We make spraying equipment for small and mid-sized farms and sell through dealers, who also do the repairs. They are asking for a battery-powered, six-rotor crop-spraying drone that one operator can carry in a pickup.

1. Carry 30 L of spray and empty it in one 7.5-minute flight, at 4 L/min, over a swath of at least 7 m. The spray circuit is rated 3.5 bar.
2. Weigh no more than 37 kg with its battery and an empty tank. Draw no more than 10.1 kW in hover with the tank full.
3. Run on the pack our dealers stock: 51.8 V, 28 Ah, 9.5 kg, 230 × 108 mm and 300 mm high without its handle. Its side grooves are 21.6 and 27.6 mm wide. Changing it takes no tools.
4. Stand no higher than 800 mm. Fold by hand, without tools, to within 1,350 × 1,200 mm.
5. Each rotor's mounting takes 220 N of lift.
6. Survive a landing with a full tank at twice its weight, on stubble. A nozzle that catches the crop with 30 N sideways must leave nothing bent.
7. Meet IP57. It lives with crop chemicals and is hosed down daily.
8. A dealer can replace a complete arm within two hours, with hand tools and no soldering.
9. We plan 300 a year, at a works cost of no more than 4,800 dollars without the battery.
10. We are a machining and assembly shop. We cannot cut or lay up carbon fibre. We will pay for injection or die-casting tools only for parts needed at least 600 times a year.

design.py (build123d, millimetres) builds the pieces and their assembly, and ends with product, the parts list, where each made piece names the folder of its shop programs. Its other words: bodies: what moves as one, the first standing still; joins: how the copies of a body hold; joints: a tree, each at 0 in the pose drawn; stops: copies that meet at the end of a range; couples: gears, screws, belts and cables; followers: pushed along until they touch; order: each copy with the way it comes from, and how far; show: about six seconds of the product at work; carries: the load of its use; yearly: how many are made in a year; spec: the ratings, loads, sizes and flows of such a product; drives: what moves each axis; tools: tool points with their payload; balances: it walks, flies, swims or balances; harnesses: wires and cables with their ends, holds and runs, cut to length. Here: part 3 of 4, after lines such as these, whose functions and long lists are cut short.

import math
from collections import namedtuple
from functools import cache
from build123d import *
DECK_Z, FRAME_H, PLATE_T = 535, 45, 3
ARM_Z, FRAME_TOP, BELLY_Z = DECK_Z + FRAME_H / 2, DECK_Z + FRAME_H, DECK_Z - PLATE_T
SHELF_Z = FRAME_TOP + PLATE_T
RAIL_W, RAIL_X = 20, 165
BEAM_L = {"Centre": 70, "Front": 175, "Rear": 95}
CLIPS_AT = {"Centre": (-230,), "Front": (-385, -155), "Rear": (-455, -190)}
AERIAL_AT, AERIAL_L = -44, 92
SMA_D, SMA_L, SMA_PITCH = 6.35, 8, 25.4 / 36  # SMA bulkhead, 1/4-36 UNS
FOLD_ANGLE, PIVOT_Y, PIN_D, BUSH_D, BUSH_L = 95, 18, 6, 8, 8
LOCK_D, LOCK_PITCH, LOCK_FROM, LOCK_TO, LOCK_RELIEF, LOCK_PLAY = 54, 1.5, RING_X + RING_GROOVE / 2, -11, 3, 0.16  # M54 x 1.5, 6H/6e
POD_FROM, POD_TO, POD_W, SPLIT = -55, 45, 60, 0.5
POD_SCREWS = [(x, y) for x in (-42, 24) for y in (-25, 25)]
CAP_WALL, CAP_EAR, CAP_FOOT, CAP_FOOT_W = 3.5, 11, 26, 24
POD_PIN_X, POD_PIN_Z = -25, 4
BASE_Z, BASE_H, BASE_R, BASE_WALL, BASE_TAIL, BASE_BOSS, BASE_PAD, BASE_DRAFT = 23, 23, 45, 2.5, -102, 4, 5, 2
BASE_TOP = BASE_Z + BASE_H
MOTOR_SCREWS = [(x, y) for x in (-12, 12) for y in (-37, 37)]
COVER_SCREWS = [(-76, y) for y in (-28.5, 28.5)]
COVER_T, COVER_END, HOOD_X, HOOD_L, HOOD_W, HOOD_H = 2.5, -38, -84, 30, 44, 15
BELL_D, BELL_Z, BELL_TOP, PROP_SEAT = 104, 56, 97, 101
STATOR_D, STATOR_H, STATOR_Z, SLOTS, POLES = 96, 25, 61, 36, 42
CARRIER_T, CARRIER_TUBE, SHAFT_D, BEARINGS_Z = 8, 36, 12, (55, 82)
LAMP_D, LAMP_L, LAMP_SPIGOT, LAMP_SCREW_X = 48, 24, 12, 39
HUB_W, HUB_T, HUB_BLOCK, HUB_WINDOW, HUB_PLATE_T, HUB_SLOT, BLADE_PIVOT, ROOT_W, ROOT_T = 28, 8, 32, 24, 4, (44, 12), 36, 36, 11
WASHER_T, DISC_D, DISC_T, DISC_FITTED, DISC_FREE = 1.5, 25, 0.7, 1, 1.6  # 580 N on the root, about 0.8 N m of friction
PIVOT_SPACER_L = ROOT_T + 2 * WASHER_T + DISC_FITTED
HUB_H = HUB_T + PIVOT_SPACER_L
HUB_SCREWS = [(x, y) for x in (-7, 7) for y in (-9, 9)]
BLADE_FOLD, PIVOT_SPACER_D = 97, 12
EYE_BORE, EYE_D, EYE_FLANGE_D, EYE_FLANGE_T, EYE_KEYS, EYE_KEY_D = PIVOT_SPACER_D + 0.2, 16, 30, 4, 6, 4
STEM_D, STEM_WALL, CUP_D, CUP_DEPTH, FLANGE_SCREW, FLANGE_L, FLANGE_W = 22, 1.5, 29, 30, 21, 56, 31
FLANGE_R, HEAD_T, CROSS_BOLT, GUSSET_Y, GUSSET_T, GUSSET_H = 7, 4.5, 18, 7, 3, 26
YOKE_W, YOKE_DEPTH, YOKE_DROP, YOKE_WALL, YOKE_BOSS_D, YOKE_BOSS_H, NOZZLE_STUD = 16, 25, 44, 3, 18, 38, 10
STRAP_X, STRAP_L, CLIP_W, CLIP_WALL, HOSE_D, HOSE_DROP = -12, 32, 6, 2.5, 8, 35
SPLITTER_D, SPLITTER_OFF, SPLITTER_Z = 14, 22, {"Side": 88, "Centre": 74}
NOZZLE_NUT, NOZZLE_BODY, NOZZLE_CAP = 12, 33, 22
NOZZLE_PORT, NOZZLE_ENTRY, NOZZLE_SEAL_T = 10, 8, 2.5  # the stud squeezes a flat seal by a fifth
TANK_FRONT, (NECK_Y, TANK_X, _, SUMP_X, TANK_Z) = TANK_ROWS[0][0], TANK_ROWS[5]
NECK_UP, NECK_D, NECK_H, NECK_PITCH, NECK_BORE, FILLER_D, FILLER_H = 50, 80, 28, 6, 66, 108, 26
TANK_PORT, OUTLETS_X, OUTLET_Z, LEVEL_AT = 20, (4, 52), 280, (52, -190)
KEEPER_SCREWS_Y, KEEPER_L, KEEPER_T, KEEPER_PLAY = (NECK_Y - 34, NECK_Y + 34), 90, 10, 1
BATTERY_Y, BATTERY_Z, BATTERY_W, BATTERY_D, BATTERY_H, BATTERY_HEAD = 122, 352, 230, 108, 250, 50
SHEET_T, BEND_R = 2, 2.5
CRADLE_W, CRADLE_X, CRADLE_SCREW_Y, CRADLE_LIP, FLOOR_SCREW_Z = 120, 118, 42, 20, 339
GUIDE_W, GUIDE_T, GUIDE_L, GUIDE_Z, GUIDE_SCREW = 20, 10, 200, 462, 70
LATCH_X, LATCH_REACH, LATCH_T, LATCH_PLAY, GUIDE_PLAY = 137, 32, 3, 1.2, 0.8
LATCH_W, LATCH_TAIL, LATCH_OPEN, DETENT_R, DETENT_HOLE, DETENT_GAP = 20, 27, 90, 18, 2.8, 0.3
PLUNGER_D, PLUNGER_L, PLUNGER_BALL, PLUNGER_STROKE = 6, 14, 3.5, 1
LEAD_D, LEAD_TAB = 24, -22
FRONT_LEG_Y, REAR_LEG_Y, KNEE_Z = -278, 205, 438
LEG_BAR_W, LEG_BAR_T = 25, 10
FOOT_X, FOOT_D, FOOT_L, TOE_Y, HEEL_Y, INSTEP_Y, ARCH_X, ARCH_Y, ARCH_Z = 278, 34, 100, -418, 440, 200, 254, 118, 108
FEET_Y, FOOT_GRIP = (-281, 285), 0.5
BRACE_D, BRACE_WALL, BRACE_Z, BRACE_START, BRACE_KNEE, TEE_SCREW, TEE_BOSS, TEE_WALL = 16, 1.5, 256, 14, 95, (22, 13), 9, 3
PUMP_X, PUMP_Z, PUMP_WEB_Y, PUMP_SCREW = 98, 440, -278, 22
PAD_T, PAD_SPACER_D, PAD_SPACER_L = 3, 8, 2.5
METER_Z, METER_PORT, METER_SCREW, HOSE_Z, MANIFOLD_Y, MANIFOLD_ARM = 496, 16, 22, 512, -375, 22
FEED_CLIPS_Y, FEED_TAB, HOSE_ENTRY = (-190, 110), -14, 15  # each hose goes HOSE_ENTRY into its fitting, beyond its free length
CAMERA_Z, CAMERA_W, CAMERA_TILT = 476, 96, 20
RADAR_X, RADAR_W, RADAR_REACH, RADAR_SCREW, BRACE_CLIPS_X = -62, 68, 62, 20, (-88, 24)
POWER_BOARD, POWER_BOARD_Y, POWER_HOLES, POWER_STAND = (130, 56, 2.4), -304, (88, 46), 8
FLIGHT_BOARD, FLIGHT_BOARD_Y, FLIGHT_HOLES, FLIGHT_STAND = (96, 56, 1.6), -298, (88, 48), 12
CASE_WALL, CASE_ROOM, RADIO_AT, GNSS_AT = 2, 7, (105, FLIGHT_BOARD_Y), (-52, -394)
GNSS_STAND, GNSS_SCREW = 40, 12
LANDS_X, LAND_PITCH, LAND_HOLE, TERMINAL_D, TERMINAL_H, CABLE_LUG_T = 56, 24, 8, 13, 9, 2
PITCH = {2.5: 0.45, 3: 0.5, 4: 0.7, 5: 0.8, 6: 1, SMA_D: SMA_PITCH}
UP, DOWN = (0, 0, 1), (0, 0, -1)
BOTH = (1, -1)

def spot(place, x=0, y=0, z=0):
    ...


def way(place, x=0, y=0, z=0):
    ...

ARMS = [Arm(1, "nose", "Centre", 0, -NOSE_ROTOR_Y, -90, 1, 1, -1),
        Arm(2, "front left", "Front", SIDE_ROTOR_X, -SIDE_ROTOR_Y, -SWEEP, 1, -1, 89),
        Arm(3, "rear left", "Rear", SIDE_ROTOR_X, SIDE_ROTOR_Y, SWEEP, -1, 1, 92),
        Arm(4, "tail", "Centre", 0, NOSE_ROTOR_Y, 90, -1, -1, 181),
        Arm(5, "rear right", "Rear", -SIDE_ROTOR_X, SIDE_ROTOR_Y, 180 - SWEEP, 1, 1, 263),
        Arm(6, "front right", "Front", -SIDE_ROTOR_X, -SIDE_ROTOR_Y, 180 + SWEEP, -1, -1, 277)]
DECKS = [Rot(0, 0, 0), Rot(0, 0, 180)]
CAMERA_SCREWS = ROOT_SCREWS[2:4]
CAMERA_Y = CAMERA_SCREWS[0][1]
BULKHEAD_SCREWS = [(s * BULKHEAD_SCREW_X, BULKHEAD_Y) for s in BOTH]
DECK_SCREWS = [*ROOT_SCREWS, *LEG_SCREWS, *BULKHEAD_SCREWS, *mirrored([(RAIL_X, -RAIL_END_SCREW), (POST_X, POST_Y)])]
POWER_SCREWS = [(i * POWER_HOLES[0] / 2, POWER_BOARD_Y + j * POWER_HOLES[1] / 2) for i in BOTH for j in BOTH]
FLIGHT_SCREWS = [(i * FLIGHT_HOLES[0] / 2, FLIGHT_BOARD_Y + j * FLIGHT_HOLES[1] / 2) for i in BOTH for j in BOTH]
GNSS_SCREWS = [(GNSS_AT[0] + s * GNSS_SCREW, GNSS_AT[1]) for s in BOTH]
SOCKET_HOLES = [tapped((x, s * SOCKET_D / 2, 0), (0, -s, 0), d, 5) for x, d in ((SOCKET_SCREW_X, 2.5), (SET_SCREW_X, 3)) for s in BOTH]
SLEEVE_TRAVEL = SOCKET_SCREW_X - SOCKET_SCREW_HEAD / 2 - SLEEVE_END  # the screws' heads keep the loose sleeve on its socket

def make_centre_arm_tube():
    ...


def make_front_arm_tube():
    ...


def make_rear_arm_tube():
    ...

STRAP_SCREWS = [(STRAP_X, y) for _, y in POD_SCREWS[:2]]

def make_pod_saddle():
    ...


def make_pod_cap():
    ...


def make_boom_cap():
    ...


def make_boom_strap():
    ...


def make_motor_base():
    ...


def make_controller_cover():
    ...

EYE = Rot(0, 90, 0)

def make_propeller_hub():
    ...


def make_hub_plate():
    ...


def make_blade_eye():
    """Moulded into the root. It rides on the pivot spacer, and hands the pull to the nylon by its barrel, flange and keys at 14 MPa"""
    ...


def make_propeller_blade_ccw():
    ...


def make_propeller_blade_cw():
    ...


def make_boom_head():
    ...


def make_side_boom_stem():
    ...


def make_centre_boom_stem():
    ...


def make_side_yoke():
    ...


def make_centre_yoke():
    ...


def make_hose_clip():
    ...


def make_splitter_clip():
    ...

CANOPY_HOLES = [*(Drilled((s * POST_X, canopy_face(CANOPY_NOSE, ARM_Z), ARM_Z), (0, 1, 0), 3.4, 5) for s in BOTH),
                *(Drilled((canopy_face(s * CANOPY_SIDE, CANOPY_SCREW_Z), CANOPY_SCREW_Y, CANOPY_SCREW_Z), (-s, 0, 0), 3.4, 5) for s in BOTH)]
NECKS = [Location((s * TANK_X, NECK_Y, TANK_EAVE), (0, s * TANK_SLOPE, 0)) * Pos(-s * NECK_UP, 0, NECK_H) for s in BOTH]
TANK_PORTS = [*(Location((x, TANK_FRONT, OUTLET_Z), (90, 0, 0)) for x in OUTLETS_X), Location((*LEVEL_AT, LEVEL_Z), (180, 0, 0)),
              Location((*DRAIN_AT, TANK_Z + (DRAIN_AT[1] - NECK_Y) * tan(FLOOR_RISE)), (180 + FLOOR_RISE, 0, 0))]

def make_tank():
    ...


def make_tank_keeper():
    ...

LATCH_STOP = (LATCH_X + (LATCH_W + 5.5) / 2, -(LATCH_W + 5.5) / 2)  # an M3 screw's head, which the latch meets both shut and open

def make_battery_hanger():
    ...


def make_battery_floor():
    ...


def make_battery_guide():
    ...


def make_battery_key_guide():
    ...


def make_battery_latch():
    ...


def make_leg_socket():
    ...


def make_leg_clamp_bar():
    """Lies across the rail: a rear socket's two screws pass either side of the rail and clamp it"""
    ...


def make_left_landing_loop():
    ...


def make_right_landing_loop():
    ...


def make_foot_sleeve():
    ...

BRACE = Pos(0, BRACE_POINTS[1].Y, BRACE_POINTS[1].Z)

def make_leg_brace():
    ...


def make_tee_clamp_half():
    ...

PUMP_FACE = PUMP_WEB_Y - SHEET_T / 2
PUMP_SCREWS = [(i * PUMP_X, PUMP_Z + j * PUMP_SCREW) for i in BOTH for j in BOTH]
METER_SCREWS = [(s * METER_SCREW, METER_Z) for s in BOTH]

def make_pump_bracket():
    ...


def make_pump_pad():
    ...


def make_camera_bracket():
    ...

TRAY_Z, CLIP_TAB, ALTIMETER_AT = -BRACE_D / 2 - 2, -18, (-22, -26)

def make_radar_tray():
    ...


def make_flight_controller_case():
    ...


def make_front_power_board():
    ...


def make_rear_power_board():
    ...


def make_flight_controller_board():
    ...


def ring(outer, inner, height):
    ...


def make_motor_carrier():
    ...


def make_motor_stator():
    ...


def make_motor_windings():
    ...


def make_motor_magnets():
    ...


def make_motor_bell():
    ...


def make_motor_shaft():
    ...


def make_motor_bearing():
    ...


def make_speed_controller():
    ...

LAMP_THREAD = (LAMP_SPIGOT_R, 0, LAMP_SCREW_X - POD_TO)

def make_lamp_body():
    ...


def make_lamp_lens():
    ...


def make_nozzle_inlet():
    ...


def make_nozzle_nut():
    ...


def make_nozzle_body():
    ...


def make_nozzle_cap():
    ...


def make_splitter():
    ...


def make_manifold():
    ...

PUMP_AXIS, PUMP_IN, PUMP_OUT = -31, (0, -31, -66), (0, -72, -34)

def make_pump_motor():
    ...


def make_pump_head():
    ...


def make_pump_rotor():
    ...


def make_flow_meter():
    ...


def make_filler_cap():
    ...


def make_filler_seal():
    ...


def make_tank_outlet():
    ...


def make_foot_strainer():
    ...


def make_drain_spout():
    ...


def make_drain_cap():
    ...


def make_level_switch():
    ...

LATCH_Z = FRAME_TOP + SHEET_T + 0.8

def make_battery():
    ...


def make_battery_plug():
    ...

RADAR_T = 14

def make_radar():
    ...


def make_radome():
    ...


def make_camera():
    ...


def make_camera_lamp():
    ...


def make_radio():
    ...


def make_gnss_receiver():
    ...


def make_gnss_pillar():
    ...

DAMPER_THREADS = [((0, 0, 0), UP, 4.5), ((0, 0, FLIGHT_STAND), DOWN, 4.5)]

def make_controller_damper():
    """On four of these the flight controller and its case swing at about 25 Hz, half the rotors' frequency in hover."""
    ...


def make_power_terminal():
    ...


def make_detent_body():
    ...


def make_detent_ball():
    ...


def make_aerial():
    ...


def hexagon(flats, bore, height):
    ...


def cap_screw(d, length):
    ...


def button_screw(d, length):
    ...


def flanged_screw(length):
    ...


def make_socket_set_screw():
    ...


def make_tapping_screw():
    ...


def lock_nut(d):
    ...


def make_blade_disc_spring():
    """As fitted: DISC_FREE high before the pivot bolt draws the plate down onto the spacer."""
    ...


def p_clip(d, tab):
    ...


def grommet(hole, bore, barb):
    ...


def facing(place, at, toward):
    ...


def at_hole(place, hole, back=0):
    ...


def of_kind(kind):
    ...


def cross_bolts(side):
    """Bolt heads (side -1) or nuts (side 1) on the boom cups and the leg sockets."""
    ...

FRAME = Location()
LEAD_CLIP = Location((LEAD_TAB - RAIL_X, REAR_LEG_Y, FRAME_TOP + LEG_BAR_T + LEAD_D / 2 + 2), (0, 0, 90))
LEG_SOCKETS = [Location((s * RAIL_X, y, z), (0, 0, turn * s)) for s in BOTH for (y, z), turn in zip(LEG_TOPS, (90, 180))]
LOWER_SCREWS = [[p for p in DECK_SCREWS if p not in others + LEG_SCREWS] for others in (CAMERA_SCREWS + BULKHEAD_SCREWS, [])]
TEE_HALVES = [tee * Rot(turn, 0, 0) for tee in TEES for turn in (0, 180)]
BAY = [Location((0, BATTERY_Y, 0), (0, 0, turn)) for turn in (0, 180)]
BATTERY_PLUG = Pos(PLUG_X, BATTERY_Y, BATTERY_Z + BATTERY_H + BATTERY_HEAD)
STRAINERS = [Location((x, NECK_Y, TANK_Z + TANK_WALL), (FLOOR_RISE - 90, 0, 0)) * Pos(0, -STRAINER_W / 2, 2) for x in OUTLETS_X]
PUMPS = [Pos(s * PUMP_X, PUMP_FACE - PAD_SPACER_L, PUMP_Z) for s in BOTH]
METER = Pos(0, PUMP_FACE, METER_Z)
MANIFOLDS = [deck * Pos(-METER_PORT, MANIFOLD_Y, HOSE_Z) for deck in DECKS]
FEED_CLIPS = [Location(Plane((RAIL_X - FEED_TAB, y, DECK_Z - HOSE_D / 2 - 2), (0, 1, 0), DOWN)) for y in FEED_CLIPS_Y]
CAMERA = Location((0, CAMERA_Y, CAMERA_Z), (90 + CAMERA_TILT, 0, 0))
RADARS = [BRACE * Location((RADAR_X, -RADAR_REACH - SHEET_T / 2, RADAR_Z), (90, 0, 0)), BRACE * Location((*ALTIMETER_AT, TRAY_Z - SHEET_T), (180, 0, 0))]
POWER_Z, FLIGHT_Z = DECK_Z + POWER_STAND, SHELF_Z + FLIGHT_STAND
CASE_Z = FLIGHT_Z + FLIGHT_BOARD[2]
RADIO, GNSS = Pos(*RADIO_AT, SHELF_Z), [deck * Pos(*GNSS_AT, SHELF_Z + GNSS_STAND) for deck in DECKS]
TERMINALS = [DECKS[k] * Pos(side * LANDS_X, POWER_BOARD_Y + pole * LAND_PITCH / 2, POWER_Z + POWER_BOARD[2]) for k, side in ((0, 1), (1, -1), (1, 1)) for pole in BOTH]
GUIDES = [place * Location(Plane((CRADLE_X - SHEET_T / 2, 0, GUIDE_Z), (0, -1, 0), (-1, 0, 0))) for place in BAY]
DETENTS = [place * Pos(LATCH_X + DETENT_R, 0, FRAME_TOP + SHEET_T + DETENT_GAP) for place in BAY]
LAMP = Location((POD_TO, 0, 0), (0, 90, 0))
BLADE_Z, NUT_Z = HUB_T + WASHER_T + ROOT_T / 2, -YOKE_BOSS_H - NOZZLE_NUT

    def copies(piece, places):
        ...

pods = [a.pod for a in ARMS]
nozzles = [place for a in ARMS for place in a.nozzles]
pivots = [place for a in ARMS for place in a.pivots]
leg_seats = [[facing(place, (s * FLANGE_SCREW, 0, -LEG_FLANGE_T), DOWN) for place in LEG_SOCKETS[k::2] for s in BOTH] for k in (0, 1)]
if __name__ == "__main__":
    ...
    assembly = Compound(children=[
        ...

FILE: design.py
        *copies(cap_screw(2.5, 4), [at_hole(a.hinge, hole) for a in ARMS for hole in SOCKET_HOLES[:2]]),  # Socket screw
        *copies(make_socket_set_screw(), [at_hole(a.hinge, hole, -0.1) for a in ARMS for hole in SOCKET_HOLES[2:]]),  # Socket set screw
        *copies(make_centre_arm_tube(), [a.hinge for a in of_kind("Centre")]),  # Centre arm tube
        *copies(make_front_arm_tube(), [a.hinge for a in of_kind("Front")]),  # Front arm tube
        *copies(make_rear_arm_tube(), [a.hinge for a in of_kind("Rear")]),  # Rear arm tube
        *copies(make_hose_clip(), [place * Rot(0, 90, 0) for a in ARMS for place in a.clips]),  # Hose clip

        *copies(make_pod_saddle(), pods),  # Pod saddle
        *copies(make_pod_cap(), pods),  # Pod cap
        *copies(cap_screw(4, 20), [facing(pod, (x, y, -SPLIT - CAP_EAR), DOWN) for pod in pods for x, y in POD_SCREWS]),  # Pod screw
        *copies(button_screw(3, 12), [facing(pod, (POD_PIN_X, s * POD_W / 2, POD_PIN_Z), (0, s, 0)) for pod in pods for s in BOTH]),  # Pod pin screw
        *copies(make_motor_base(), pods),  # Motor base
        *copies(cap_screw(4, 14), [pod * Pos(x, y, BASE_Z + BASE_PAD) for pod in pods for x, y in POD_SCREWS]),  # Base screw
        *copies(make_speed_controller(), pods),  # Speed controller
        *copies(make_controller_cover(), pods),  # Controller cover
        *copies(button_screw(3, 8), [pod * Pos(x, y, BASE_TOP + COVER_T) for pod in pods for x, y in COVER_SCREWS]),  # Cover screw
        *copies(make_lamp_body(), [pod * LAMP for pod in pods]),  # Lamp body
        *copies(make_lamp_lens(), [pod * LAMP for pod in pods]),  # Lamp lens
        *copies(button_screw(3, 14), [facing(pod, (LAMP_SCREW_X, 0, -CAP_FOOT), DOWN) for pod in pods]),  # Lamp screw
        *copies(make_motor_carrier(), pods),  # Motor carrier
        *copies(make_motor_stator(), pods),  # Motor stator
        *copies(make_motor_windings(), pods),  # Motor windings
        *copies(make_motor_bearing(), [pod * Pos(0, 0, z) for pod in pods for z in BEARINGS_Z]),  # Motor bearing
        *copies(make_motor_bell(), [a.rotor for a in ARMS]),  # Motor bell
        *copies(make_motor_magnets(), [a.rotor for a in ARMS]),  # Motor magnets
        *copies(make_motor_shaft(), [a.rotor for a in ARMS]),  # Motor shaft
        *copies(cap_screw(4, 30), [facing(pod, (x, y, BASE_Z), DOWN) for pod in pods for x, y in MOTOR_SCREWS]),  # Motor screw

        *copies(make_propeller_hub(), [a.hub for a in ARMS]),  # Propeller hub
        *copies(make_hub_plate(), [a.hub * Pos(0, 0, HUB_H) for a in ARMS]),  # Hub plate
        *copies(cap_screw(4, 14), [a.hub * Pos(x, y, HUB_T) for a in ARMS for x, y in HUB_SCREWS]),  # Hub screw
        *copies(make_propeller_blade_ccw(), [place * Pos(0, 0, BLADE_Z) for a in ARMS if a.hand > 0 for place in a.pivots]),  # Propeller blade CCW
        *copies(make_propeller_blade_cw(), [place * Pos(0, 0, BLADE_Z) for a in ARMS if a.hand < 0 for place in a.pivots]),  # Propeller blade CW
        *copies(make_blade_eye(), [place * Pos(0, 0, BLADE_Z) * EYE for place in pivots]),  # Blade eye
        *copies(ring(24, EYE_BORE, WASHER_T), [place * Pos(0, 0, z) for a in ARMS for z in (HUB_T, BLADE_Z + ROOT_T / 2) for place in a.pivots]),  # Friction washer
        *copies(make_blade_disc_spring(), [place * Pos(0, 0, HUB_H - DISC_FITTED) for place in pivots]),  # Blade disc spring
        *copies(ring(PIVOT_SPACER_D, 6.1, PIVOT_SPACER_L), [place * Pos(0, 0, HUB_T) for place in pivots]),  # Pivot spacer
        *copies(cap_screw(6, 30), [place * Pos(0, 0, HUB_H + HUB_PLATE_T) for place in pivots]),  # Pivot bolt

        *copies(make_boom_cap(), [a.clamp for a in of_kind("Centre")]),  # Boom cap
        *copies(make_boom_strap(), [a.clamp * Rot(180, 0, 0) for a in of_kind("Centre")]),  # Boom strap
        *copies(cap_screw(4, 20), [a.clamp * Pos(x, y, SPLIT + CAP_EAR) for a in of_kind("Centre") for x, y in STRAP_SCREWS]),  # Strap screw
        *copies(make_boom_head(), [a.head for a in ARMS]),  # Boom head
        *copies(flanged_screw(10), [facing(a.head, (s * FLANGE_SCREW, 0, -HEAD_T), DOWN) for a in ARMS for s in BOTH]),  # Boom screw
        *copies(make_side_boom_stem(), [a.stem for a in of_kind("Side")]),  # Side boom stem
        *copies(make_centre_boom_stem(), [a.stem for a in of_kind("Centre")]),  # Centre boom stem
        *copies(make_side_yoke(), [a.yoke for a in of_kind("Side")]),  # Side yoke
        *copies(make_centre_yoke(), [a.yoke for a in of_kind("Centre")]),  # Centre yoke
        *copies(button_screw(4, 35), cross_bolts(-1)),  # Cross bolt
        *copies(lock_nut(4), cross_bolts(1)),  # Cross nut
        *copies(make_splitter_clip(), [a.splitter for a in ARMS]),  # Splitter clip
        *copies(make_splitter(), [a.splitter * Pos(SPLITTER_OFF, 0, 0) for a in ARMS]),  # Splitter
        *copies(make_nozzle_inlet(), nozzles),  # Nozzle inlet
        *copies(make_nozzle_nut(), [place * Pos(0, 0, NUT_Z) for place in nozzles]),  # Nozzle nut
        *copies(ring(8.8, 5, NOZZLE_SEAL_T), [place * Pos(0, 0, NUT_Z - NOZZLE_PORT) for place in nozzles]),  # Nozzle seal
        *copies(make_nozzle_body(), [place * Pos(0, 0, NUT_Z) for place in nozzles]),  # Nozzle body
        *copies(make_nozzle_cap(), [place * Pos(0, 0, NUT_Z - NOZZLE_BODY) for place in nozzles]),  # Nozzle cap

        *copies(make_leg_socket(), LEG_SOCKETS),  # Leg socket
        *copies(cap_screw(5, 16), leg_seats[0]),  # Front leg screw
        *copies(cap_screw(5, 60), leg_seats[1]),  # Rear leg screw
        *copies(make_leg_clamp_bar(), [Pos(s * RAIL_X, REAR_LEG_Y, FRAME_TOP + LEG_BAR_T / 2) for s in BOTH]),  # Leg clamp bar
        FRAME * make_left_landing_loop(),  # Left landing loop-1
        FRAME * make_right_landing_loop(),  # Right landing loop-1
        *copies(make_foot_sleeve(), [Location((s * FOOT_X, y, FOOT_D / 2), (90, 0, 0)) for s in BOTH for y in FEET_Y]),  # Foot sleeve
        FRAME * make_leg_brace(),  # Leg brace-1
        *copies(make_tee_clamp_half(), TEE_HALVES),  # Tee clamp half
        *copies(make_tapping_screw(), [place * Pos(*TEE_SCREW, TEE_BOSS) for place in TEE_HALVES]),  # Tee screw
        *copies(p_clip(BRACE_D, CLIP_TAB), [BRACE * Pos(x, 0, 0) for x in BRACE_CLIPS_X]),  # Brace clip
        BRACE * make_radar_tray(),  # Radar tray-1
        *copies(button_screw(4, 10), [BRACE * Pos(x, CLIP_TAB, TRAY_Z + 2) for x in BRACE_CLIPS_X]),  # Tray screw
        *copies(lock_nut(4), [facing(BRACE, (x, CLIP_TAB, TRAY_Z - SHEET_T), DOWN) for x in BRACE_CLIPS_X]),  # Tray nut
        *copies(make_radar(), RADARS),  # Radar
        *copies(make_radome(), [place * Pos(0, 0, RADAR_T) for place in RADARS]),  # Radome
        *copies(button_screw(4, 10), [facing(place, (s * RADAR_SCREW, 0, -SHEET_T), DOWN) for place in RADARS for s in BOTH]),  # Radar screw

        FRAME * make_tank(),  # Tank-1
        *copies(make_filler_cap(), NECKS),  # Filler cap
        *copies(make_filler_seal(), NECKS),  # Filler seal
        *copies(grommet(TANK_PORT, 15, 1), TANK_PORTS),  # Tank grommet
        *copies(make_tank_outlet(), TANK_PORTS[:2]),  # Tank outlet
        *copies(make_foot_strainer(), STRAINERS),  # Foot strainer
        TANK_PORTS[2] * make_level_switch(),  # Level switch-1
        TANK_PORTS[3] * make_drain_spout(),  # Drain spout-1
        TANK_PORTS[3] * make_drain_cap(),  # Drain cap-1
        *copies(make_tank_keeper(), [Location((s * RAIL_X, NECK_Y, DECK_Z - KEEPER_T), (0, 0, 90 - 90 * s)) for s in BOTH]),  # Tank keeper
        *copies(flanged_screw(16), [facing(FRAME, (s * RAIL_X, y, DECK_Z - KEEPER_T), DOWN) for s in BOTH for y in KEEPER_SCREWS_Y]),  # Keeper screw
        FRAME * make_pump_bracket(),  # Pump bracket-1
        *copies(button_screw(4, 12), [facing(FRAME, (x, y, BELLY_Z - SHEET_T), DOWN) for x, y in BULKHEAD_SCREWS + CAMERA_SCREWS]),  # Bracket screw
        *copies(make_pump_pad(), [Location((s * PUMP_X, PUMP_FACE, PUMP_Z), (90, 0, 0)) for s in BOTH]),  # Pump pad
        *copies(ring(PAD_SPACER_D, 4.3, PAD_SPACER_L), [Location((x, PUMP_FACE, z), (90, 0, 0)) for x, z in PUMP_SCREWS]),  # Pad spacer
        *copies(make_pump_motor(), PUMPS),  # Pump motor
        *copies(make_pump_head(), PUMPS),  # Pump head
        *copies(make_pump_rotor(), [place * Pos(0, PUMP_AXIS, 0) for place in PUMPS]),  # Pump rotor
        METER * make_flow_meter(),  # Flow meter-1
        *copies(button_screw(4, 10), [facing(FRAME, (x, PUMP_FACE + SHEET_T, z), (0, 1, 0)) for x, z in PUMP_SCREWS + METER_SCREWS]),  # Pump screw
        *copies(make_manifold(), MANIFOLDS),  # Manifold
        *copies(button_screw(4, 10), [place * Pos(0, 0, DECK_Z - HOSE_Z) for place in MANIFOLDS]),  # Manifold screw
        *copies(p_clip(HOSE_D, FEED_TAB), FEED_CLIPS),  # Feed clip
        *copies(button_screw(4, 8), [place * Pos(0, FEED_TAB, -HOSE_D / 2) for place in FEED_CLIPS]),  # Feed clip screw

        *copies(make_battery_hanger(), BAY),  # Battery hanger
        BAY[0] * make_battery_floor(),  # Battery floor-1
        *copies(button_screw(4, 10), [facing(place, (CRADLE_X + SHEET_T / 2, s * CRADLE_SCREW_Y, FLOOR_SCREW_Z), (1, 0, 0)) for place in BAY for s in BOTH]),  # Floor screw
        *copies(lock_nut(4), [facing(place, (CRADLE_X - 1.5 * SHEET_T, s * CRADLE_SCREW_Y, FLOOR_SCREW_Z), (-1, 0, 0)) for place in BAY for s in BOTH]),  # Floor nut
        *copies(button_screw(4, 8), [place * Pos(RAIL_X, s * CRADLE_SCREW_Y, FRAME_TOP + SHEET_T) for place in BAY for s in BOTH]),  # Cradle screw
        GUIDES[0] * make_battery_guide(),  # Battery guide-1
        GUIDES[1] * make_battery_key_guide(),  # Battery key guide-1
        *copies(button_screw(4, 10), [facing(place, (CRADLE_X + SHEET_T / 2, 0, GUIDE_Z + s * GUIDE_SCREW), (1, 0, 0)) for place in BAY for s in BOTH]),  # Guide screw
        *copies(make_battery_latch(), [place * Pos(LATCH_X, 0, LATCH_Z) for place in BAY]),  # Battery latch
        *copies(ring(9, 4.3, 0.8), [place * Pos(LATCH_X, 0, z) for z in (LATCH_Z - 0.8, LATCH_Z + LATCH_T) for place in BAY]),  # Latch washer
        *copies(button_screw(4, 12), [place * Pos(LATCH_X, 0, LATCH_Z + LATCH_T + 0.8) for place in BAY]),  # Latch screw
        *copies(lock_nut(4), [facing(place, (LATCH_X, 0, FRAME_TOP), DOWN) for place in BAY]),  # Latch nut
        *copies(make_detent_body(), DETENTS),  # Detent body
        *copies(make_detent_ball(), DETENTS),  # Detent ball
        *copies(cap_screw(3, 8), [place * Pos(*LATCH_STOP, FRAME_TOP + SHEET_T) for place in BAY]),  # Latch stop
        *copies(lock_nut(3), [facing(place, (*LATCH_STOP, FRAME_TOP), DOWN) for place in BAY]),  # Latch stop nut
        Pos(0, BATTERY_Y, BATTERY_Z) * make_battery(),  # Battery-1
        BATTERY_PLUG * make_battery_plug(),  # Battery plug-1
        LEAD_CLIP * p_clip(LEAD_D, LEAD_TAB),  # Lead clip-1

        LEAD_CLIP * Pos(0, LEAD_TAB, -LEAD_D / 2) * button_screw(4, 8),  # Lead clip screw-1

        *copies(hexagon(5.5, 3, POWER_STAND), [deck * Pos(x, y, DECK_Z) for deck in DECKS for x, y in POWER_SCREWS]),  # Standoff
        *copies(make_controller_damper(), [Pos(x, y, SHELF_Z) for x, y in FLIGHT_SCREWS]),  # Controller damper
        *copies(button_screw(3, 6), [facing(deck, (x, y, BELLY_Z), DOWN) for deck in DECKS for x, y in POWER_SCREWS]),  # Standoff screw
        *copies(button_screw(3, 6), [facing(FRAME, (x, y, FRAME_TOP), DOWN) for x, y in FLIGHT_SCREWS]),  # Standoff screw
        DECKS[0] * Pos(0, POWER_BOARD_Y, POWER_Z) * make_front_power_board(),  # Front power board-1
        DECKS[1] * Pos(0, POWER_BOARD_Y, POWER_Z) * make_rear_power_board(),  # Rear power board-1
        *copies(button_screw(3, 6), [deck * Pos(x, y, POWER_Z + POWER_BOARD[2]) for deck in DECKS for x, y in POWER_SCREWS]),  # Board screw
        *copies(make_power_terminal(), TERMINALS),  # Power terminal
        *copies(cap_screw(6, 12), [place * Pos(0, 0, TERMINAL_H + CABLE_LUG_T) for place in TERMINALS]),  # Terminal screw
        Pos(0, FLIGHT_BOARD_Y, FLIGHT_Z) * make_flight_controller_board(),  # Flight controller board-1
        Pos(0, FLIGHT_BOARD_Y, CASE_Z) * make_flight_controller_case(),  # Flight controller case-1
        *copies(button_screw(3, 14), [Pos(x, y, CASE_Z + CASE_ROOM + CASE_WALL) for x, y in FLIGHT_SCREWS]),  # Case screw
        RADIO * make_radio(),  # Radio-1
        *copies(make_gnss_receiver(), GNSS),  # GNSS receiver
        *copies(make_gnss_pillar(), [deck * Pos(x, y, SHELF_Z) for deck in DECKS for x, y in GNSS_SCREWS]),  # GNSS pillar
        *copies(button_screw(3, 10), [facing(deck, (x, y, FRAME_TOP), DOWN) for deck in DECKS for x, y in GNSS_SCREWS]),  # GNSS screw
        *copies(make_aerial(), [a.beam * Pos(AERIAL_AT, 0, -FRAME_H / 2) for a in of_kind("Front")]),  # Aerial
        Pos(0, CAMERA_Y, 0) * make_camera_bracket(),  # Camera bracket-1
        CAMERA * make_camera(),  # Camera-1
        *copies(make_camera_lamp(), [CAMERA * Pos(s * 34, 0, 22) for s in BOTH]),  # Camera lamp
        *copies(button_screw(4, 10), [facing(CAMERA, (s * (CAMERA_W / 2 + SHEET_T), 0, 0), (s, 0, 0)) for s in BOTH]),  # Camera screw
    ])


# ---- Pieces

def made(name, material, finish, **more):
    return {name: {"folder": name.lower().replace(" ", "_"), "material": material, "finish": finish, **more}}


def unit(bought, *parts):
    return {name: {"bought": bought, "material": material, "finish": finish, "grams": grams, **({"threads": threads} if threads else {})}
            for name, material, finish, grams, *threads in parts}


def standard(bought, *names):
    return {name: {"bought": bought, "finish": "stainless steel"} for name in names}


def thread(male, d, pitch, start, along, length):
    return {"male": male, "d": d, "pitch": pitch, "from": tuple(start), "to": tuple(Vector(start) + Vector(along) * length)}


def m3(start, along, length):
    return thread(False, 3, PITCH[3], start, along, length)


def m4(start, along, length):
    return thread(False, 4, PITCH[4], start, along, length)


ALLOY, EXTRUDED, SHEET, NYLON = "aluminium 6061-T6", "aluminium 6063-T6", "aluminium 5052-H32", "PA6-GF30"
LAMINATE = "phenolic laminate"
ANODISED, BLACK, CARBON, RUBBER, PAINTED = "black anodised", "black plastic", "#1c1c1e plastic", "black rubber", "black paint"
KINDS = tuple(BEAM_L)

pieces = {
    **made("Lower deck plate", LAMINATE, CARBON), **made("Upper deck plate", LAMINATE, CARBON),
    **made("Left rail", EXTRUDED, ANODISED), **made("Right rail", EXTRUDED, ANODISED), **made("Bulkhead", EXTRUDED, ANODISED), **made("Deck post", ALLOY, ANODISED),
    **made("Canopy", "ASA", "#f2d90f plastic"), **made("Canopy gasket", "foam", RUBBER), **made("Bay wall", "foam", RUBBER), **made("Bay corner", "foam", RUBBER),
    **made("Centre root beam", ALLOY, ANODISED), **made("Front root beam", ALLOY, ANODISED), **made("Rear root beam", ALLOY, ANODISED),
    **made("Hinge fork", ALLOY, ANODISED, threads=[thread(True, LOCK_D, LOCK_PITCH, (LOCK_FROM, 0, 0), (1, 0, 0), LOCK_TO - LOCK_FROM)]),
    **made("Arm socket", ALLOY, ANODISED),
    **made("Lock sleeve", ALLOY, ANODISED, threads=[thread(False, LOCK_D, LOCK_PITCH, (LOCK_FROM, 0, 0), (1, 0, 0), LOCK_TO - LOCK_FROM)]),
    **made("Centre arm tube", LAMINATE, CARBON), **made("Front arm tube", LAMINATE, CARBON), **made("Rear arm tube", LAMINATE, CARBON),
    **made("Hose clip", "PA6", BLACK), **made("Splitter clip", "PA6", BLACK),
    **made("Pod saddle", ALLOY, ANODISED), **made("Pod cap", ALLOY, ANODISED), **made("Boom cap", ALLOY, ANODISED), **made("Boom strap", ALLOY, ANODISED),
    **made("Motor base", "aluminium A380", PAINTED), **made("Controller cover", NYLON, BLACK),
    **made("Propeller hub", ALLOY, ANODISED), **made("Hub plate", ALLOY, ANODISED), **made("Blade eye", ALLOY, ANODISED),
    **made("Propeller blade CCW", NYLON, "#45484f plastic"), **made("Propeller blade CW", NYLON, "#45484f plastic"),
    **made("Boom head", NYLON, BLACK), **made("Side yoke", NYLON, BLACK), **made("Centre yoke", NYLON, BLACK),
    **made("Side boom stem", EXTRUDED, ANODISED), **made("Centre boom stem", EXTRUDED, ANODISED),
    **made("Leg socket", ALLOY, ANODISED), **made("Leg clamp bar", ALLOY, ANODISED),
    **made("Left landing loop", ALLOY, ANODISED), **made("Right landing loop", ALLOY, ANODISED),
    **made("Leg brace", ALLOY, ANODISED), **made("Foot sleeve", "rubber EPDM", RUBBER), **made("Tee clamp half", NYLON, BLACK),
    **made("Tank", "HDPE", "white plastic"),
    **made("Tank keeper", "PA6", BLACK), **made("Pump bracket", SHEET, ANODISED), **made("Pump pad", "rubber EPDM", RUBBER),
    **made("Radar tray", SHEET, ANODISED), **made("Camera bracket", SHEET, ANODISED),
    **made("Battery hanger", SHEET, ANODISED), **made("Battery floor", SHEET, ANODISED),
    **made("Battery latch", SHEET, ANODISED), **made("Battery guide", "PA6", BLACK), **made("Battery key guide", "PA6", BLACK),
    **made("Front power board", "FR4", "green"), **made("Rear power board", "FR4", "green"),
    **made("Flight controller board", "FR4", "green"), **made("Flight controller case", "PA12", "dark grey plastic"),

    **unit("brushless outrunner motor 9625, 100 KV, 52 V 4 kW, 5.6 N m, IP68",
           ("Motor carrier", "aluminium", ANODISED, 131, *(m4((x, y, BASE_TOP), UP, CARRIER_T) for x, y in MOTOR_SCREWS)),
           ("Motor stator", "silicon steel", "steel", 412), ("Motor windings", "copper", "copper", 208), ("Motor bearing", "stainless steel", "steel", 22),
           ("Motor bell", "aluminium and steel", ANODISED, 180, *(m4((x, y, PROP_SEAT), DOWN, 8) for x, y in HUB_SCREWS)),
           ("Motor magnets", "neodymium", "nickel", 92), ("Motor shaft", "stainless steel", "steel", 49)),
    **unit("potted brushless speed controller 14S 60 V 120 A with opto-isolated throttle input and 12 V lamp output",
           ("Speed controller", "potted board", "dark grey plastic", 130)),
    **unit("LED arm lamp 12 V 2 W, IP67",
           ("Lamp body", "aluminium", "aluminium", 22, m3(LAMP_THREAD, (-1, 0, 0), 8)), ("Lamp lens", "PC", "#e6e6e2 plastic", 16)),
    **unit("flat-fan nozzle 110-01 with 100-mesh strainer, anti-drip valve and bayonet cap",
           ("Nozzle body", "PP", BLACK, 24, thread(False, NOZZLE_STUD, 1, (0, 0, 0), DOWN, NOZZLE_PORT)), ("Nozzle cap", "acetal", "#f2c200 plastic", 8)),
    **unit("push-in bulkhead elbow M10x1, 6 mm hose",
           ("Nozzle inlet", "acetal", BLACK, 10, thread(True, NOZZLE_STUD, 1, (0, 0, 4 - YOKE_BOSS_H), DOWN, 4 + NOZZLE_NUT + NOZZLE_ENTRY))),
    **unit("flat rubber seal 5 x 8.8 x 2.5", ("Nozzle seal", "rubber FKM", RUBBER, 0.2)),
    **unit("long nut M10x1, 14 across flats", ("Nozzle nut", "stainless steel", "stainless steel", 8, thread(False, NOZZLE_STUD, 1, (0, 0, 0), UP, NOZZLE_NUT))),
    **unit("push-in Y reducer, 8 to 6 mm hose", ("Splitter", "acetal", BLACK, 9)),
    **unit("push-in cross, 8 mm hose", ("Manifold", "acetal", BLACK, 20, m4((0, 0, BELLY_Z - HOSE_Z), DOWN, 9))),
    **unit("diaphragm pump with brushless motor 52 V 60 W, 5 L/min, 3.5 bar, potted lead, IP67",
           ("Pump motor", "aluminium", ANODISED, 170, m4((0, 0, PUMP_SCREW), (0, -1, 0), 9)),
           ("Pump head", "PP", BLACK, 140, m4((0, 0, -PUMP_SCREW), (0, -1, 0), 9)), ("Pump rotor", "stainless steel", "steel", 78)),
    **unit("two-channel electromagnetic flow meter 12 V 1 W", ("Flow meter", "PP", BLACK, 130, *(m4((s * METER_SCREW, 0, 0), (0, -1, 0), 10) for s in BOTH))),
    **unit("vented tank cap 84 x 6 with seal", ("Filler cap", "PP", BLACK, 72), ("Filler seal", "rubber EPDM", RUBBER, 4)),
    **unit("weighted foot strainer, 12 mm hose", ("Foot strainer", "stainless steel", "stainless steel", 24)),
    **unit("grommet-fit tank outlet with screw-out filter, 12 mm hose", ("Tank outlet", "PP", "light grey plastic", 16)),
    **unit("grommet-fit float level switch 5 V, M8 socket, IP67", ("Level switch", "PP", BLACK, 20)),
    **unit("grommet-fit tank drain with sealed screw cap, 12 mm bore", ("Drain spout", "PP", BLACK, 4.5), ("Drain cap", "PP", BLACK, 3.5)),
    **unit("tank sealing grommet for a 20 mm hole, 20 x 15, 3 mm wall", ("Tank grommet", "rubber FKM", "orange rubber", 2)),
    **unit("membrane grommet for a 40 mm hole, 40 x 14, 3 mm panel", ("Deck grommet", "rubber EPDM", RUBBER, 5)),
    **unit("membrane grommet for a 40 mm hole, 40 x 25, 3 mm panel", ("Lead grommet", "rubber EPDM", RUBBER, 5)),
    **unit("blind grommet for a 40 mm hole, 3 mm panel", ("Blind grommet", "rubber EPDM", RUBBER, 6)),
    **unit("slit cable sealing insert for a 38 mm bore", ("Lead insert", "rubber EPDM", RUBBER, 13)),
    **unit("smart lithium battery 14S 51.8 V 28 Ah with protection board, fuse, thermistor, CAN and power button",
           ("Battery", "cells in an aluminium case", "#77787a paint", 9500)),
    **unit("anti-spark battery plug 250 A, 500 A for 30 s, with two data pins", ("Battery plug", "PA6", BLACK, 70)),
    **unit("24 GHz radar 12 V 2 W, CAN, IP67",
           ("Radar", "aluminium", ANODISED, 75, *(m4((s * RADAR_SCREW, 0, 0), UP, 10) for s in BOTH)), ("Radome", "PC", "#6d6d6b plastic", 15)),
    **unit("FPV camera with two LED lamps 12 V 6 W, IP67",
           ("Camera", "aluminium", ANODISED, 95, *(m4((s * CAMERA_W / 2, 0, 0), (-s, 0, 0), 10) for s in BOTH)), ("Camera lamp", "PC", "white plastic", 1)),
    **unit("2.4 GHz control and video radio 12 V 4 W", ("Radio", "aluminium", ANODISED, 45)),
    **unit("RTK GNSS receiver with compass 12 V 1 W, CAN",  # the pair gives the heading from its 790 mm base line
           ("GNSS receiver", "ABS", BLACK, 40, *(m3((s * GNSS_SCREW, 0, 0), UP, 7) for s in BOTH))),
    **unit("nylon pillar M3 x 40, male and female",
           ("GNSS pillar", "PA6", BLACK, 1.4, m3((0, 0, 0), UP, 8), thread(True, 3, PITCH[3], (0, 0, GNSS_STAND), UP, 6))),
    **unit("silicone vibration damper, 12 high, two M3 inserts", ("Controller damper", "silicone", "blue rubber", 0.9, *(m3(*t) for t in DAMPER_THREADS))),
    **unit("solder-in power terminal M6, 250 A",
           ("Power terminal", "brass", "nickel", 8.5, thread(False, 6, PITCH[6], (0, 0, TERMINAL_H), DOWN, TERMINAL_H + POWER_BOARD[2]))),
    **unit("ball plunger M6 x 14, slot, stainless steel, 7 to 14 N",
           ("Detent body", "stainless steel", "stainless steel", 2.4, thread(True, PLUNGER_D, PITCH[PLUNGER_D], (0, 0, 0), UP, PLUNGER_L)),
           ("Detent ball", "stainless steel", "steel", 0.18)),
    **unit("2.4 GHz whip aerial on an SMA bulkhead", ("Aerial", "TPU", BLACK, 12, thread(True, SMA_D, SMA_PITCH, (0, 0, 0), UP, SMA_L))),
    **unit("wrapped composite bush 6 x 8 x 8", ("Hinge bush", "bronze and PTFE", "bronze", 1.3)),
    **unit("steel-backed PTFE thrust washer 12 x 24 x 1.5", ("Friction washer", "steel and PTFE", "dark grey plastic", 3.7)),
    **unit("stainless disc spring DIN 2093 C 25 x 12.2 x 0.7, 1.6 free", ("Blade disc spring", "stainless spring steel", "stainless steel", 2.1)),
    **unit("hardened stainless dowel pin ISO 8734, 6 m6 x 28", ("Hinge pin", "stainless steel 420, hardened", "stainless steel", 6.1)),
    **unit("stainless dowel pin ISO 2338, 6 m6 x 10", ("Root dowel", "stainless steel", "stainless steel", 2.2)),
    **unit("flanged button head screw M4 x 10, flange 9.4", ("Boom screw", "stainless steel", "stainless steel", 1.5, thread(True, 4, PITCH[4], (0, 0, 0), DOWN, 10))),
    **unit("flanged button head screw M4 x 16, flange 9.4", ("Keeper screw", "stainless steel", "stainless steel", 2.1, thread(True, 4, PITCH[4], (0, 0, 0), DOWN, 16))),
    **unit("stainless spacer 6.1 x 12 x 15", ("Pivot spacer", "stainless steel", "stainless steel", 9.9)),
    **unit("stainless spacer 4.3 x 8 x 2.5", ("Pad spacer", "stainless steel", "stainless steel", 0.7)),
    **unit("rubber grommet strip for 1.6 mm sheet, 27 long", ("Edge guard", "rubber EPDM", RUBBER, 0.6)),
    **unit("P-clip 24 mm, band 12 wide, rubber-lined steel, M4", ("Lead clip", "stainless steel", RUBBER, 10)),
    **unit("P-clip 16 mm, band 12 wide, rubber-lined steel, M4", ("Brace clip", "stainless steel", RUBBER, 8)),
    **unit("P-clip 8 mm, band 12 wide, rubber-lined steel, M4", ("Feed clip", "stainless steel", RUBBER, 5)),
    **unit("brass board pillar M3 x 8, tapped through", ("Standoff", "brass", "nickel", 1.3, m3((0, 0, 0), UP, POWER_STAND))),
    # Every machine screw without a lock nut has a thread-locking patch
    **standard("ISO7380 M4x10", "Upper deck screw", "Lower deck screw", "Fork screw", "Tray screw", "Radar screw",
               "Pump screw", "Manifold screw", "Guide screw", "Camera screw", "Floor screw"),
    **standard("ISO7380 M4x8", "Cradle screw", "Feed clip screw", "Lead clip screw"),
    **standard("ISO7380 M4x12", "Bracket screw", "Latch screw"), **standard("ISO7380 M5x10", "Rail screw"),
    **standard("ISO7380 M4x35", "Cross bolt"), **standard("ISO10511 M4", "Cross nut", "Tray nut", "Latch nut", "Floor nut"), **standard("ISO10511 M3", "Latch stop nut"),
    **standard("ISO7380 M3x6", "Standoff screw", "Board screw"), **standard("ISO7380 M3x8", "Canopy screw", "Cover screw"), **standard("ISO7380 M3x10", "GNSS screw"),
    **standard("ISO7380 M3x12", "Pod pin screw"), **standard("ISO7380 M3x14", "Case screw", "Lamp screw"), **standard("ISO4026 M3x4", "Socket set screw"),
    **standard("ISO4762 M2.5x4", "Socket screw"), **standard("ISO4762 M3x8", "Latch stop"), **standard("ISO4762 M4x14", "Hub screw", "Base screw"),
    **standard("ISO4762 M4x20", "Strap screw", "Pod screw"), **standard("ISO4762 M4x30", "Motor screw"),
    **standard("ISO4762 M5x16", "Front leg screw"), **standard("ISO4762 M5x60", "Rear leg screw"),
    **standard("ISO4762 M6x12", "Terminal screw"), **standard("ISO4762 M6x30", "Pivot bolt"),
    **standard("TAPPING 2.9x16", "Tee screw"), "Latch washer": {"bought": "NYLON M4"}, "Sleeve O-ring": {"bought": "ORING 50x2", "material": "rubber NBR"},
}


# ---- Bodies, joints and the order of assembly

def some(name, count, k=0):
    """The k-th set of so many copies."""
    return [f"{name}-{k * count + i + 1}" for i in range(count)]


def put(names, toward=None, travel=40, **more):
    return {"put": [names] if isinstance(names, str) else list(names), **({"from": toward, "travel": travel} if toward else {}), **more}


def hinge(name, on, moves, place, **more):
    return {"name": name, "type": "hinge", "on": on, "moves": moves, "at": spot(place), "axis": way(place, z=1), **more}


def clips_of(arm):
    first = sum(len(a.clips) for a in ARMS[:arm.number - 1])
    return [f"Hose clip-{first + i + 1}" for i in range(len(arm.clips))]


UNLOCKED = 360 * SLEEVE_TRAVEL / LOCK_PITCH
POWER_BOARDS = ("Front power board-1", "Rear power board-1")


def ready_to_fold(arm):
    n = arm.number
    return {f"lock {n}.turn": UNLOCKED, f"rotor {n}": 90 - arm.spin, f"blade {n}a": 90, f"blade {n}b": -90}


bodies, joints, joins, stops, couples, followers, drives = {"frame": []}, [], [], [], [], [], []
root_steps, arm_steps, propeller_steps = [], [], []

for k, arm in enumerate(ARMS):
    n, out = arm.number, way(arm.pod, 1)
    (left, right), (up, down) = (way(arm.pod, y=s) for s in BOTH), (way(arm.pod, z=s) for s in BOTH)
    (fork, pin, insert, socket, sleeve, saddle, cap, base, esc, cover, lamp, lens, carrier, bell, hub, hub_plate, head, splitter, splitter_clip) = (
        f"{name}-{n}" for name in ("Hinge fork", "Hinge pin", "Lead insert", "Arm socket", "Lock sleeve", "Pod saddle", "Pod cap", "Motor base", "Speed controller",
                                   "Controller cover", "Lamp body", "Lamp lens", "Motor carrier", "Motor bell", "Propeller hub", "Hub plate", "Boom head",
                                   "Splitter", "Splitter clip"))
    beam, tube = (f"{arm.kind} {name}-{of_kind(arm.kind).index(arm) + 1}" for name in ("root beam", "arm tube"))
    twin = of_kind(arm.boom_kind).index(arm)
    stem, yoke = (f"{arm.boom_kind} {name}-{twin + 1}" for name in ("boom stem", "yoke"))
    stator = [carrier, f"Motor stator-{n}", f"Motor windings-{n}", *some("Motor bearing", 2, k)]
    rotor = [bell, f"Motor magnets-{n}", f"Motor shaft-{n}"]
    blades = some("Propeller blade CCW" if arm.hand > 0 else "Propeller blade CW", 2, k // 2)
    washers, bolts, nuts = some("Friction washer", 4, k), some("Cross bolt", 2, k), some("Cross nut", 2, k)
    bushes, eyes, discs, dowels = some("Hinge bush", 2, k), some("Blade eye", 2, k), some("Blade disc spring", 2, k), some("Root dowel", 4, k)

    root_steps += [{"group": f"root {n}", "steps": [
        put(beam), put(dowels[:2], UP, 12), put(dowels[2:], DOWN, 12),
        put(fork, out), put(some("Fork screw", 2, 2 * k), left, 15), put(some("Fork screw", 2, 2 * k + 1), right, 15),
        put(f"Sleeve O-ring-{n}", out), put(insert, way(arm.pod, -1), 20)]}, put(f"@root {n}", UP, 60)]
    pod = [put(saddle), put(base, up), put(some("Base screw", 4, k), up), put(esc, up), put(stator + rotor, up), put(some("Motor screw", 4, k), down),
           put(cover, up, 60), put(some("Cover screw", 2, k), up, 15)]
    boom = [put(yoke), put(some("Nozzle inlet", 2, k), up, 70), put(some("Nozzle nut", 2, k), down), put(some("Nozzle seal", 2, k), down),
            put(some("Nozzle body", 2, k) + some("Nozzle cap", 2, k), down), put(stem, up),
            put(splitter_clip, up, 110), put(bolts[1], way(arm.yoke, y=-1)), put(nuts[1], way(arm.yoke, y=1), 10)]
    limb = [put(sleeve, out, 135), put(tube, out, 80),
            *(put([f"Socket screw-{2 * k + i}", f"Socket set screw-{2 * k + i}"], toward, 10) for i, toward in enumerate((left, right), 1)),
            *(put(clip, out, POD_TO + 10 - at) for clip, at in zip(clips_of(arm), CLIPS_AT[arm.kind]))]
    if arm.kind == "Centre":
        limb += [put(f"Boom cap-{twin + 1}", down), put(f"Boom strap-{twin + 1}", up), put(some("Strap screw", 2, twin), up)]
        joins += [[f"Boom cap-{twin + 1}", tube, "clamp"], [f"Boom strap-{twin + 1}", tube, "clamp"]]
    limb += [put(f"@pod {n}", up), put([lamp, lens], out), put(cap, down), put(some("Pod screw", 4, k), down, 50), put(f"Lamp screw-{n}", down),
             *(put(screw, toward, 15) for screw, toward in zip(some("Pod pin screw", 2, k), (left, right))), put(head, down), put(some("Boom screw", 2, k), down),
             put(f"@boom {n}", down), put(bolts[0], right), put(nuts[0], left, 10), put(splitter, down, 24)]
    arm_steps += [{"group": f"pod {n}", "steps": pod}, {"group": f"boom {n}", "steps": boom},
                  {"group": f"socket {n}", "steps": [put(socket), *(put(bush, way(arm.fold, z=s), 30) for bush, s in zip(bushes, BOTH))]},
                  put(f"@socket {n}", out), put(pin, up), *limb]
    propeller_steps += [put(hub, up), put(some("Hub screw", 4, k), up), put(some("Pivot spacer", 2, k), up), put(washers[:2], up),
                        *({"group": name, "steps": [put(eye), put(name, up)]} for name, eye in zip(blades, eyes)), *(put(f"@{name}", up) for name in blades),
                        put(washers[2:], up), put(discs, up), put(hub_plate, up), put(some("Pivot bolt", 2, k), up)]

    bodies[f"arm {n}"] = [socket, *bushes] + [name for step in pod + boom + limb for name in step["put"] if name[0] != "@" and name not in (sleeve, *rotor)]
    bodies[f"sleeve {n}"] = [sleeve]
    bodies[f"rotor {n}"] = [*rotor, hub, hub_plate, *washers, *discs, *some("Pivot spacer", 2, k), *some("Pivot bolt", 2, k), *some("Hub screw", 4, k)]
    joins += [[fork, beam, "glue"], [pin, fork, "press"], [tube, socket, "glue"], [saddle, tube, "clamp"], [cap, tube, "clamp"],
              *([bush, socket, "press"] for bush in bushes), *([name, beam, "press"] for name in (*dowels, insert)),
              [esc, base, "glue"], [splitter_clip, stem, "glue"], [splitter, splitter_clip, "snap"], *([clip, tube, "glue"] for clip in clips_of(arm))]

    # Nose and tail fold to the left, once the side arm there is out of the way
    first = {1: ARMS[1], 4: ARMS[2]}.get(n)
    after = {**(ready_to_fold(first) | {f"fold {first.number}": FOLD_ANGLE} if first else {}), **ready_to_fold(arm)}
    joints += [hinge(f"fold {n}", "frame", f"arm {n}", arm.fold * Pos(0, PIVOT_Y, 0), range=[0, FOLD_ANGLE], after=after, holds_by=[sleeve, socket]),
               {"name": f"lock {n}", "type": "turn-slide", "on": f"arm {n}", "moves": f"sleeve {n}", "at": spot(arm.hinge), "axis": out, "range": [0, SLEEVE_TRAVEL]},
               hinge(f"rotor {n}", f"arm {n}", f"rotor {n}", arm.pod * Pos(0, 0, STATOR_Z + STATOR_H / 2))]
    stops += [{"joint": f"fold {n}", "at": at, "between": [socket, fork]} for at in (0, FOLD_ANGLE)]
    stops += [{"joint": f"lock {n}.slide", "at": at, "between": [sleeve, other]} for at, other in ((0, socket), (SLEEVE_TRAVEL, f"Socket screw-{2 * n}"))]
    # The sleeve rides on the socket, and the fork's thread leads it; off that after nine turns, it slides on
    couples += [{"follows": f"lock {n}.slide", "drive": f"lock {n}.turn", "ratio": LOCK_PITCH / 360, "between": [sleeve, fork]}]
    drives += [{"joint": f"rotor {n}", "by": [stator[1], rotor[1]], "rated": 5.6, "peak": 11, "speed": 30000}]
    for letter, name, eye, washer, pivot in zip("ab", blades, eyes, washers[2:], arm.pivots):
        bodies[f"blade {n}{letter}"] = [name, eye]
        joins += [[name, eye, "overmould"]]
        joints += [hinge(f"blade {n}{letter}", f"rotor {n}", f"blade {n}{letter}", pivot * Pos(0, 0, BLADE_Z), range=[-BLADE_FOLD, BLADE_FOLD], holds_by=[washer, name])]

for k, side in enumerate(("left", "right")):
    n = k + 1
    latch, ball, hanger = (f"{name}-{n}" for name in ("Battery latch", "Detent ball", "Battery hanger"))
    bodies |= {f"{side} pump shaft": [f"Pump rotor-{n}"], f"{side} cap": [f"Filler cap-{n}", f"Filler seal-{n}"],
               f"{side} latch": [latch, f"Detent body-{n}"], f"{side} detent": [ball]}
    joints += [hinge(f"{side} pump", "frame", f"{side} pump shaft", PUMPS[k] * Pos(0, PUMP_AXIS, 0)),
               hinge(f"{side} latch", "frame", f"{side} latch", BAY[k] * Pos(LATCH_X, 0, LATCH_Z), range=[0, LATCH_OPEN], holds_by=[ball, hanger]),
               {"name": f"{side} detent", "type": "slide", "on": f"{side} latch", "moves": f"{side} detent", "at": spot(DETENTS[k]), "axis": UP, "range": [0, PLUNGER_STROKE]},
               {"name": f"{side} filler", "type": "screw", "on": "frame", "moves": f"{side} cap", "at": spot(NECKS[k]), "axis": way(NECKS[k], z=1),
                "pitch": NECK_PITCH, "range": [0, 1080], "comes_out": True}]
    stops += [{"joint": f"{side} latch", "at": at, "between": [latch, f"Latch stop-{n}"]} for at in (0, LATCH_OPEN)]
    followers += [{"joint": f"{side} detent", "between": [ball, hanger], "toward": -1}]
    drives += [{"joint": f"{side} pump", "by": [f"Pump motor-{n}", f"Pump rotor-{n}"], "rated": 0.15, "peak": 0.4, "speed": 18000}]
    loop, rail = (f"{side.capitalize()} {name}-1" for name in ("landing loop", "rail"))
    joins += [*([foot, loop, "press"] for foot in some("Foot sleeve", 2, k)), [f"Brace clip-{n}", "Leg brace-1", "clamp"],
              *([half, tube, "clamp"] for half in some("Tee clamp half", 2, k) for tube in (loop, "Leg brace-1")),
              [f"Tank outlet-{n}", f"Tank grommet-{n}", "press"], [f"Foot strainer-{n}", "Tank-1", "rests"], ["Tank-1", rail, "rests"],
              *([guard, rail, "glue"] for guard in some("Edge guard", 2, k)), [f"Canopy gasket-{n}", f"Upper deck plate-{n}", "glue"],
              *([wall, f"Lower deck plate-{n}", "glue"] for wall in some("Bay wall", 2, k) + some("Bay corner", 2, k))]
joins += [*([seal, "Tank-1", "press"] for seal in some("Tank grommet", 4)), ["Level switch-1", "Tank grommet-3", "press"], ["Drain spout-1", "Tank grommet-4", "press"],
          *([terminal, POWER_BOARDS[k > 1], "solder"] for k, terminal in enumerate(some("Power terminal", 6))),  # reflowed with the boards' other parts
          ["Battery-1", "Battery floor-1", "rests"],
          ["Battery plug-1", "Battery-1", "press"],  # held by its contact springs and pulled by hand
          ["Radio-1", "Upper deck plate-1", "glue"]]  # foam tape

LEFT, RIGHT, FORE, AFT = (1, 0, 0), (-1, 0, 0), (0, -1, 0), (0, 1, 0)
order = [
    put(some("Lower deck plate", 2)), put([*some("Deck grommet", 2), "Lead grommet-1", "Blind grommet-1"], UP, 10),
    {"group": "front board", "steps": [put(POWER_BOARDS[0]), put(some("Power terminal", 2), UP)]},
    {"group": "rear board", "steps": [put(POWER_BOARDS[1]), put(some("Power terminal", 6)[2:], UP)]},
    put(some("Standoff", 8), UP), put(some("Standoff screw", 8), DOWN), put("@front board", UP), put("@rear board", UP), put(some("Board screw", 8), UP),
    put(["Left rail-1", "Right rail-1", *some("Deck post", 4)], UP, 60), put(some("Bulkhead", 2), UP, 60),
    put(some("Edge guard", 4)[::2], AFT, 12), put(some("Edge guard", 4)[1::2], FORE, 12), *root_steps,
    put(some("Lower deck screw", sum(map(len, LOWER_SCREWS))), DOWN, 12), put(some("Rail screw", 4), DOWN, 12), put(some("Aerial", 2), DOWN),
    put(some("Leg socket", 4), DOWN), put(some("Leg clamp bar", 2), UP), put(some("Front leg screw", 4) + some("Rear leg screw", 4), DOWN, 65),
    put("Lead clip-1", UP), put("Lead clip screw-1", UP),
    *(step for k, loop in enumerate(("Left landing loop-1", "Right landing loop-1")) for step in (
        {"group": f"leg {k + 1}", "steps": [put(loop), put(some("Foot sleeve", 2, k), along=loop)]}, put(f"@leg {k + 1}", DOWN, 45))),
    *(put(f"{name}-{2 * len(ARMS) + k}", way(place, y=s), travel)
      for name, s, travel in (("Cross bolt", -1, 40), ("Cross nut", 1, 10)) for k, place in enumerate(LEG_SOCKETS, 1)),
    {"group": "radars", "steps": [put("Radar tray-1"), put(["Radar-1", "Radome-1"], FORE), put(some("Radar screw", 2), AFT, 15),
                                  put(["Radar-2", "Radome-2"], DOWN), put(some("Radar screw", 2, 1), UP)]},
    put("Leg brace-1", FORE, 60), put(some("Brace clip", 2), along="Leg brace-1"),
    *(put(f"{name}-{k + 1}", way(place, z=1), 25) for name in ("Tee clamp half", "Tee screw") for k, place in enumerate(TEE_HALVES)),
    put("@radars", DOWN), put(some("Tray screw", 2), UP), put(some("Tray nut", 2), DOWN),
    *arm_steps,
    {"group": "pumps", "steps": [
        put("Pump bracket-1"), put([*some("Pump pad", 2), "Flow meter-1"], FORE), put(some("Pad spacer", 4), FORE),
        *(put([f"Pump {name}-{n}" for name in ("motor", "head", "rotor")], FORE) for n in (1, 2)), put(some("Pump screw", 6), AFT)]},
    put("@pumps", path=[(0, 0, -45), (0, -200, 0)]), put(some("Bracket screw", 2), DOWN, 150),
    put("Manifold-1", path=[(0, 0, -3), (0, -2 * HOSE_ENTRY, 0), (0, 0, -40)]), put("Manifold-2", DOWN), put(some("Manifold screw", 2), UP),
    put(some("Feed clip", 2), DOWN), put(some("Feed clip screw", 2), DOWN), put("Camera bracket-1", DOWN), put(some("Bracket screw", 2, 1), DOWN, 150),
    put(["Camera-1", *some("Camera lamp", 2)], DOWN), put("Camera screw-1", LEFT), put("Camera screw-2", RIGHT),
    put(some("Terminal screw", 6), UP), put(some("Bay wall", 4) + some("Bay corner", 4), UP, 50),
    *({"group": f"receiver {k + 1}", "steps": [put(f"GNSS receiver-{k + 1}"), put(some("GNSS pillar", 2, k), DOWN)]} for k in (0, 1)),
    {"group": "flight deck", "steps": [
        put("Upper deck plate-1"), put(some("Controller damper", 4), UP), put(some("Standoff screw", 4, 2), DOWN), put("Flight controller board-1", UP),
        put("Flight controller case-1", UP), put(some("Case screw", 4), UP), put("Radio-1", UP), put("@receiver 1", UP), put(some("GNSS screw", 2), DOWN)]},
    {"group": "rear deck", "steps": [put("Upper deck plate-2"), put("@receiver 2", UP), put(some("GNSS screw", 2, 1), DOWN)]},
    put("@flight deck", UP), put("@rear deck", UP), put(some("Upper deck screw", 2 * len(DECK_SCREWS)), UP), put(some("Canopy gasket", 2), UP, 70),
    {"group": "tank", "steps": [put("Tank-1"), put(some("Tank grommet", 2), FORE), put(some("Tank grommet", 2, 1), DOWN),
                                put("Level switch-1", DOWN), put(["Drain spout-1", "Drain cap-1"], way(TANK_PORTS[3], z=1))]},
    put("@tank", UP, 400), put(some("Foot strainer", 2), path=[(0, 0, OUTLET_Z - spot(STRAINERS[0], z=20)[2]), (0, -195, 0)]),
    put(some("Tank outlet", 2), FORE, 45),
    put("Tank keeper-1", LEFT), put("Tank keeper-2", RIGHT), put(some("Keeper screw", 4), DOWN),
    *(put([f"Filler cap-{k + 1}", f"Filler seal-{k + 1}"], way(neck, z=1), 24, lead=NECK_PITCH, at=spot(neck)) for k, neck in enumerate(NECKS)),
    {"group": "cradle", "steps": [
        put("Battery floor-1"), *(step for k, (outer, inner) in enumerate(((LEFT, RIGHT), (RIGHT, LEFT))) for step in (
            put(f"Battery hanger-{k + 1}", outer), put(("Battery guide-1", "Battery key guide-1")[k], inner),
            put(f"Latch stop-{k + 1}", UP), put(f"Latch stop nut-{k + 1}", DOWN),
            put(some("Floor screw", 2, k) + some("Guide screw", 2, k), outer), put(some("Floor nut", 2, k), inner)))]},
    put("@cradle", UP, 260), put(some("Cradle screw", 4), UP),
    put(some("Canopy", 2), UP, 120),
    *(put(f"Canopy screw-{4 * k + i + 1}", way(deck, *-Vector(hole.along)), 10) for k, deck in enumerate(DECKS) for i, hole in enumerate(CANOPY_HOLES)),
    put("Battery-1", UP, 330),
    put(some("Latch washer", 2), UP), put("Battery latch-1", LEFT, 14), put("Battery latch-2", RIGHT, 14), put(some("Latch washer", 2, 1), UP),
    put(some("Latch screw", 2), UP), put(some("Latch nut", 2), DOWN, 10), *(put([f"Detent body-{n}", f"Detent ball-{n}"], UP, 10) for n in (1, 2)),
    put("Battery plug-1", UP),
    *propeller_steps,
]

# ---- Wiring and hoses
# VBAT, 51.8 V (58.8 full), 195 A in hover at 67 kg, about 230 A at the present 74.5 kg: battery (fuse, protection board, power button) - battery lead - rear power board - link - front power board.
#   Each board feeds three speed controllers by the arm leads (32 A each at 67 kg, up to 41 A at 74.5 kg, 86 A for seconds), and these their motors (45 A, up to 53 A) and lamps.
#   The front board also feeds the two pumps (1.2 A each, fused at 4 A).
# +12 V: a 100 V converter on each power board - front and rear bus (0.55 A) - diodes on the flight controller, which runs on either.
#   Ahead of the diodes, each through a fuse of its own: radars and flow meter on the front bus, radio and GNSS on the rear one.
#   The camera and its lamps (0.5 A) have a converter to themselves.
# +5 V and +3.3 V: made on the flight controller, for its own chips and the level switch.
# Returns: the throttle inputs are opto-isolated, and 1 ohm in the rear bus's return keeps motor current out of the thin wires.
# Stop: the pilot disarms by radio; the battery's button or its plug cuts all drives.

DECKS_OPEN, DECKS_SHUT, LAST = "Camera screw-2", "@flight deck", order[-1]["put"][0]


def end(on, by, place, at, out, row=None, **more):
    return {"on": on, "by": by, "at": spot(place, *at), "out": way(place, *Vector(out).normalized()), **({"row": way(place, *row)} if row else {}), **more}


def hold(place, at, along, **more):
    return {"at": spot(place, *at), "along": way(place, *Vector(along).normalized()), **more}


def taped(side):
    return {"tape": hold(FRAME, (side * 84, -356, BELLY_Z - 1.6), (-side, -0.8, 0), by="tape", on="Lower deck plate-1")}
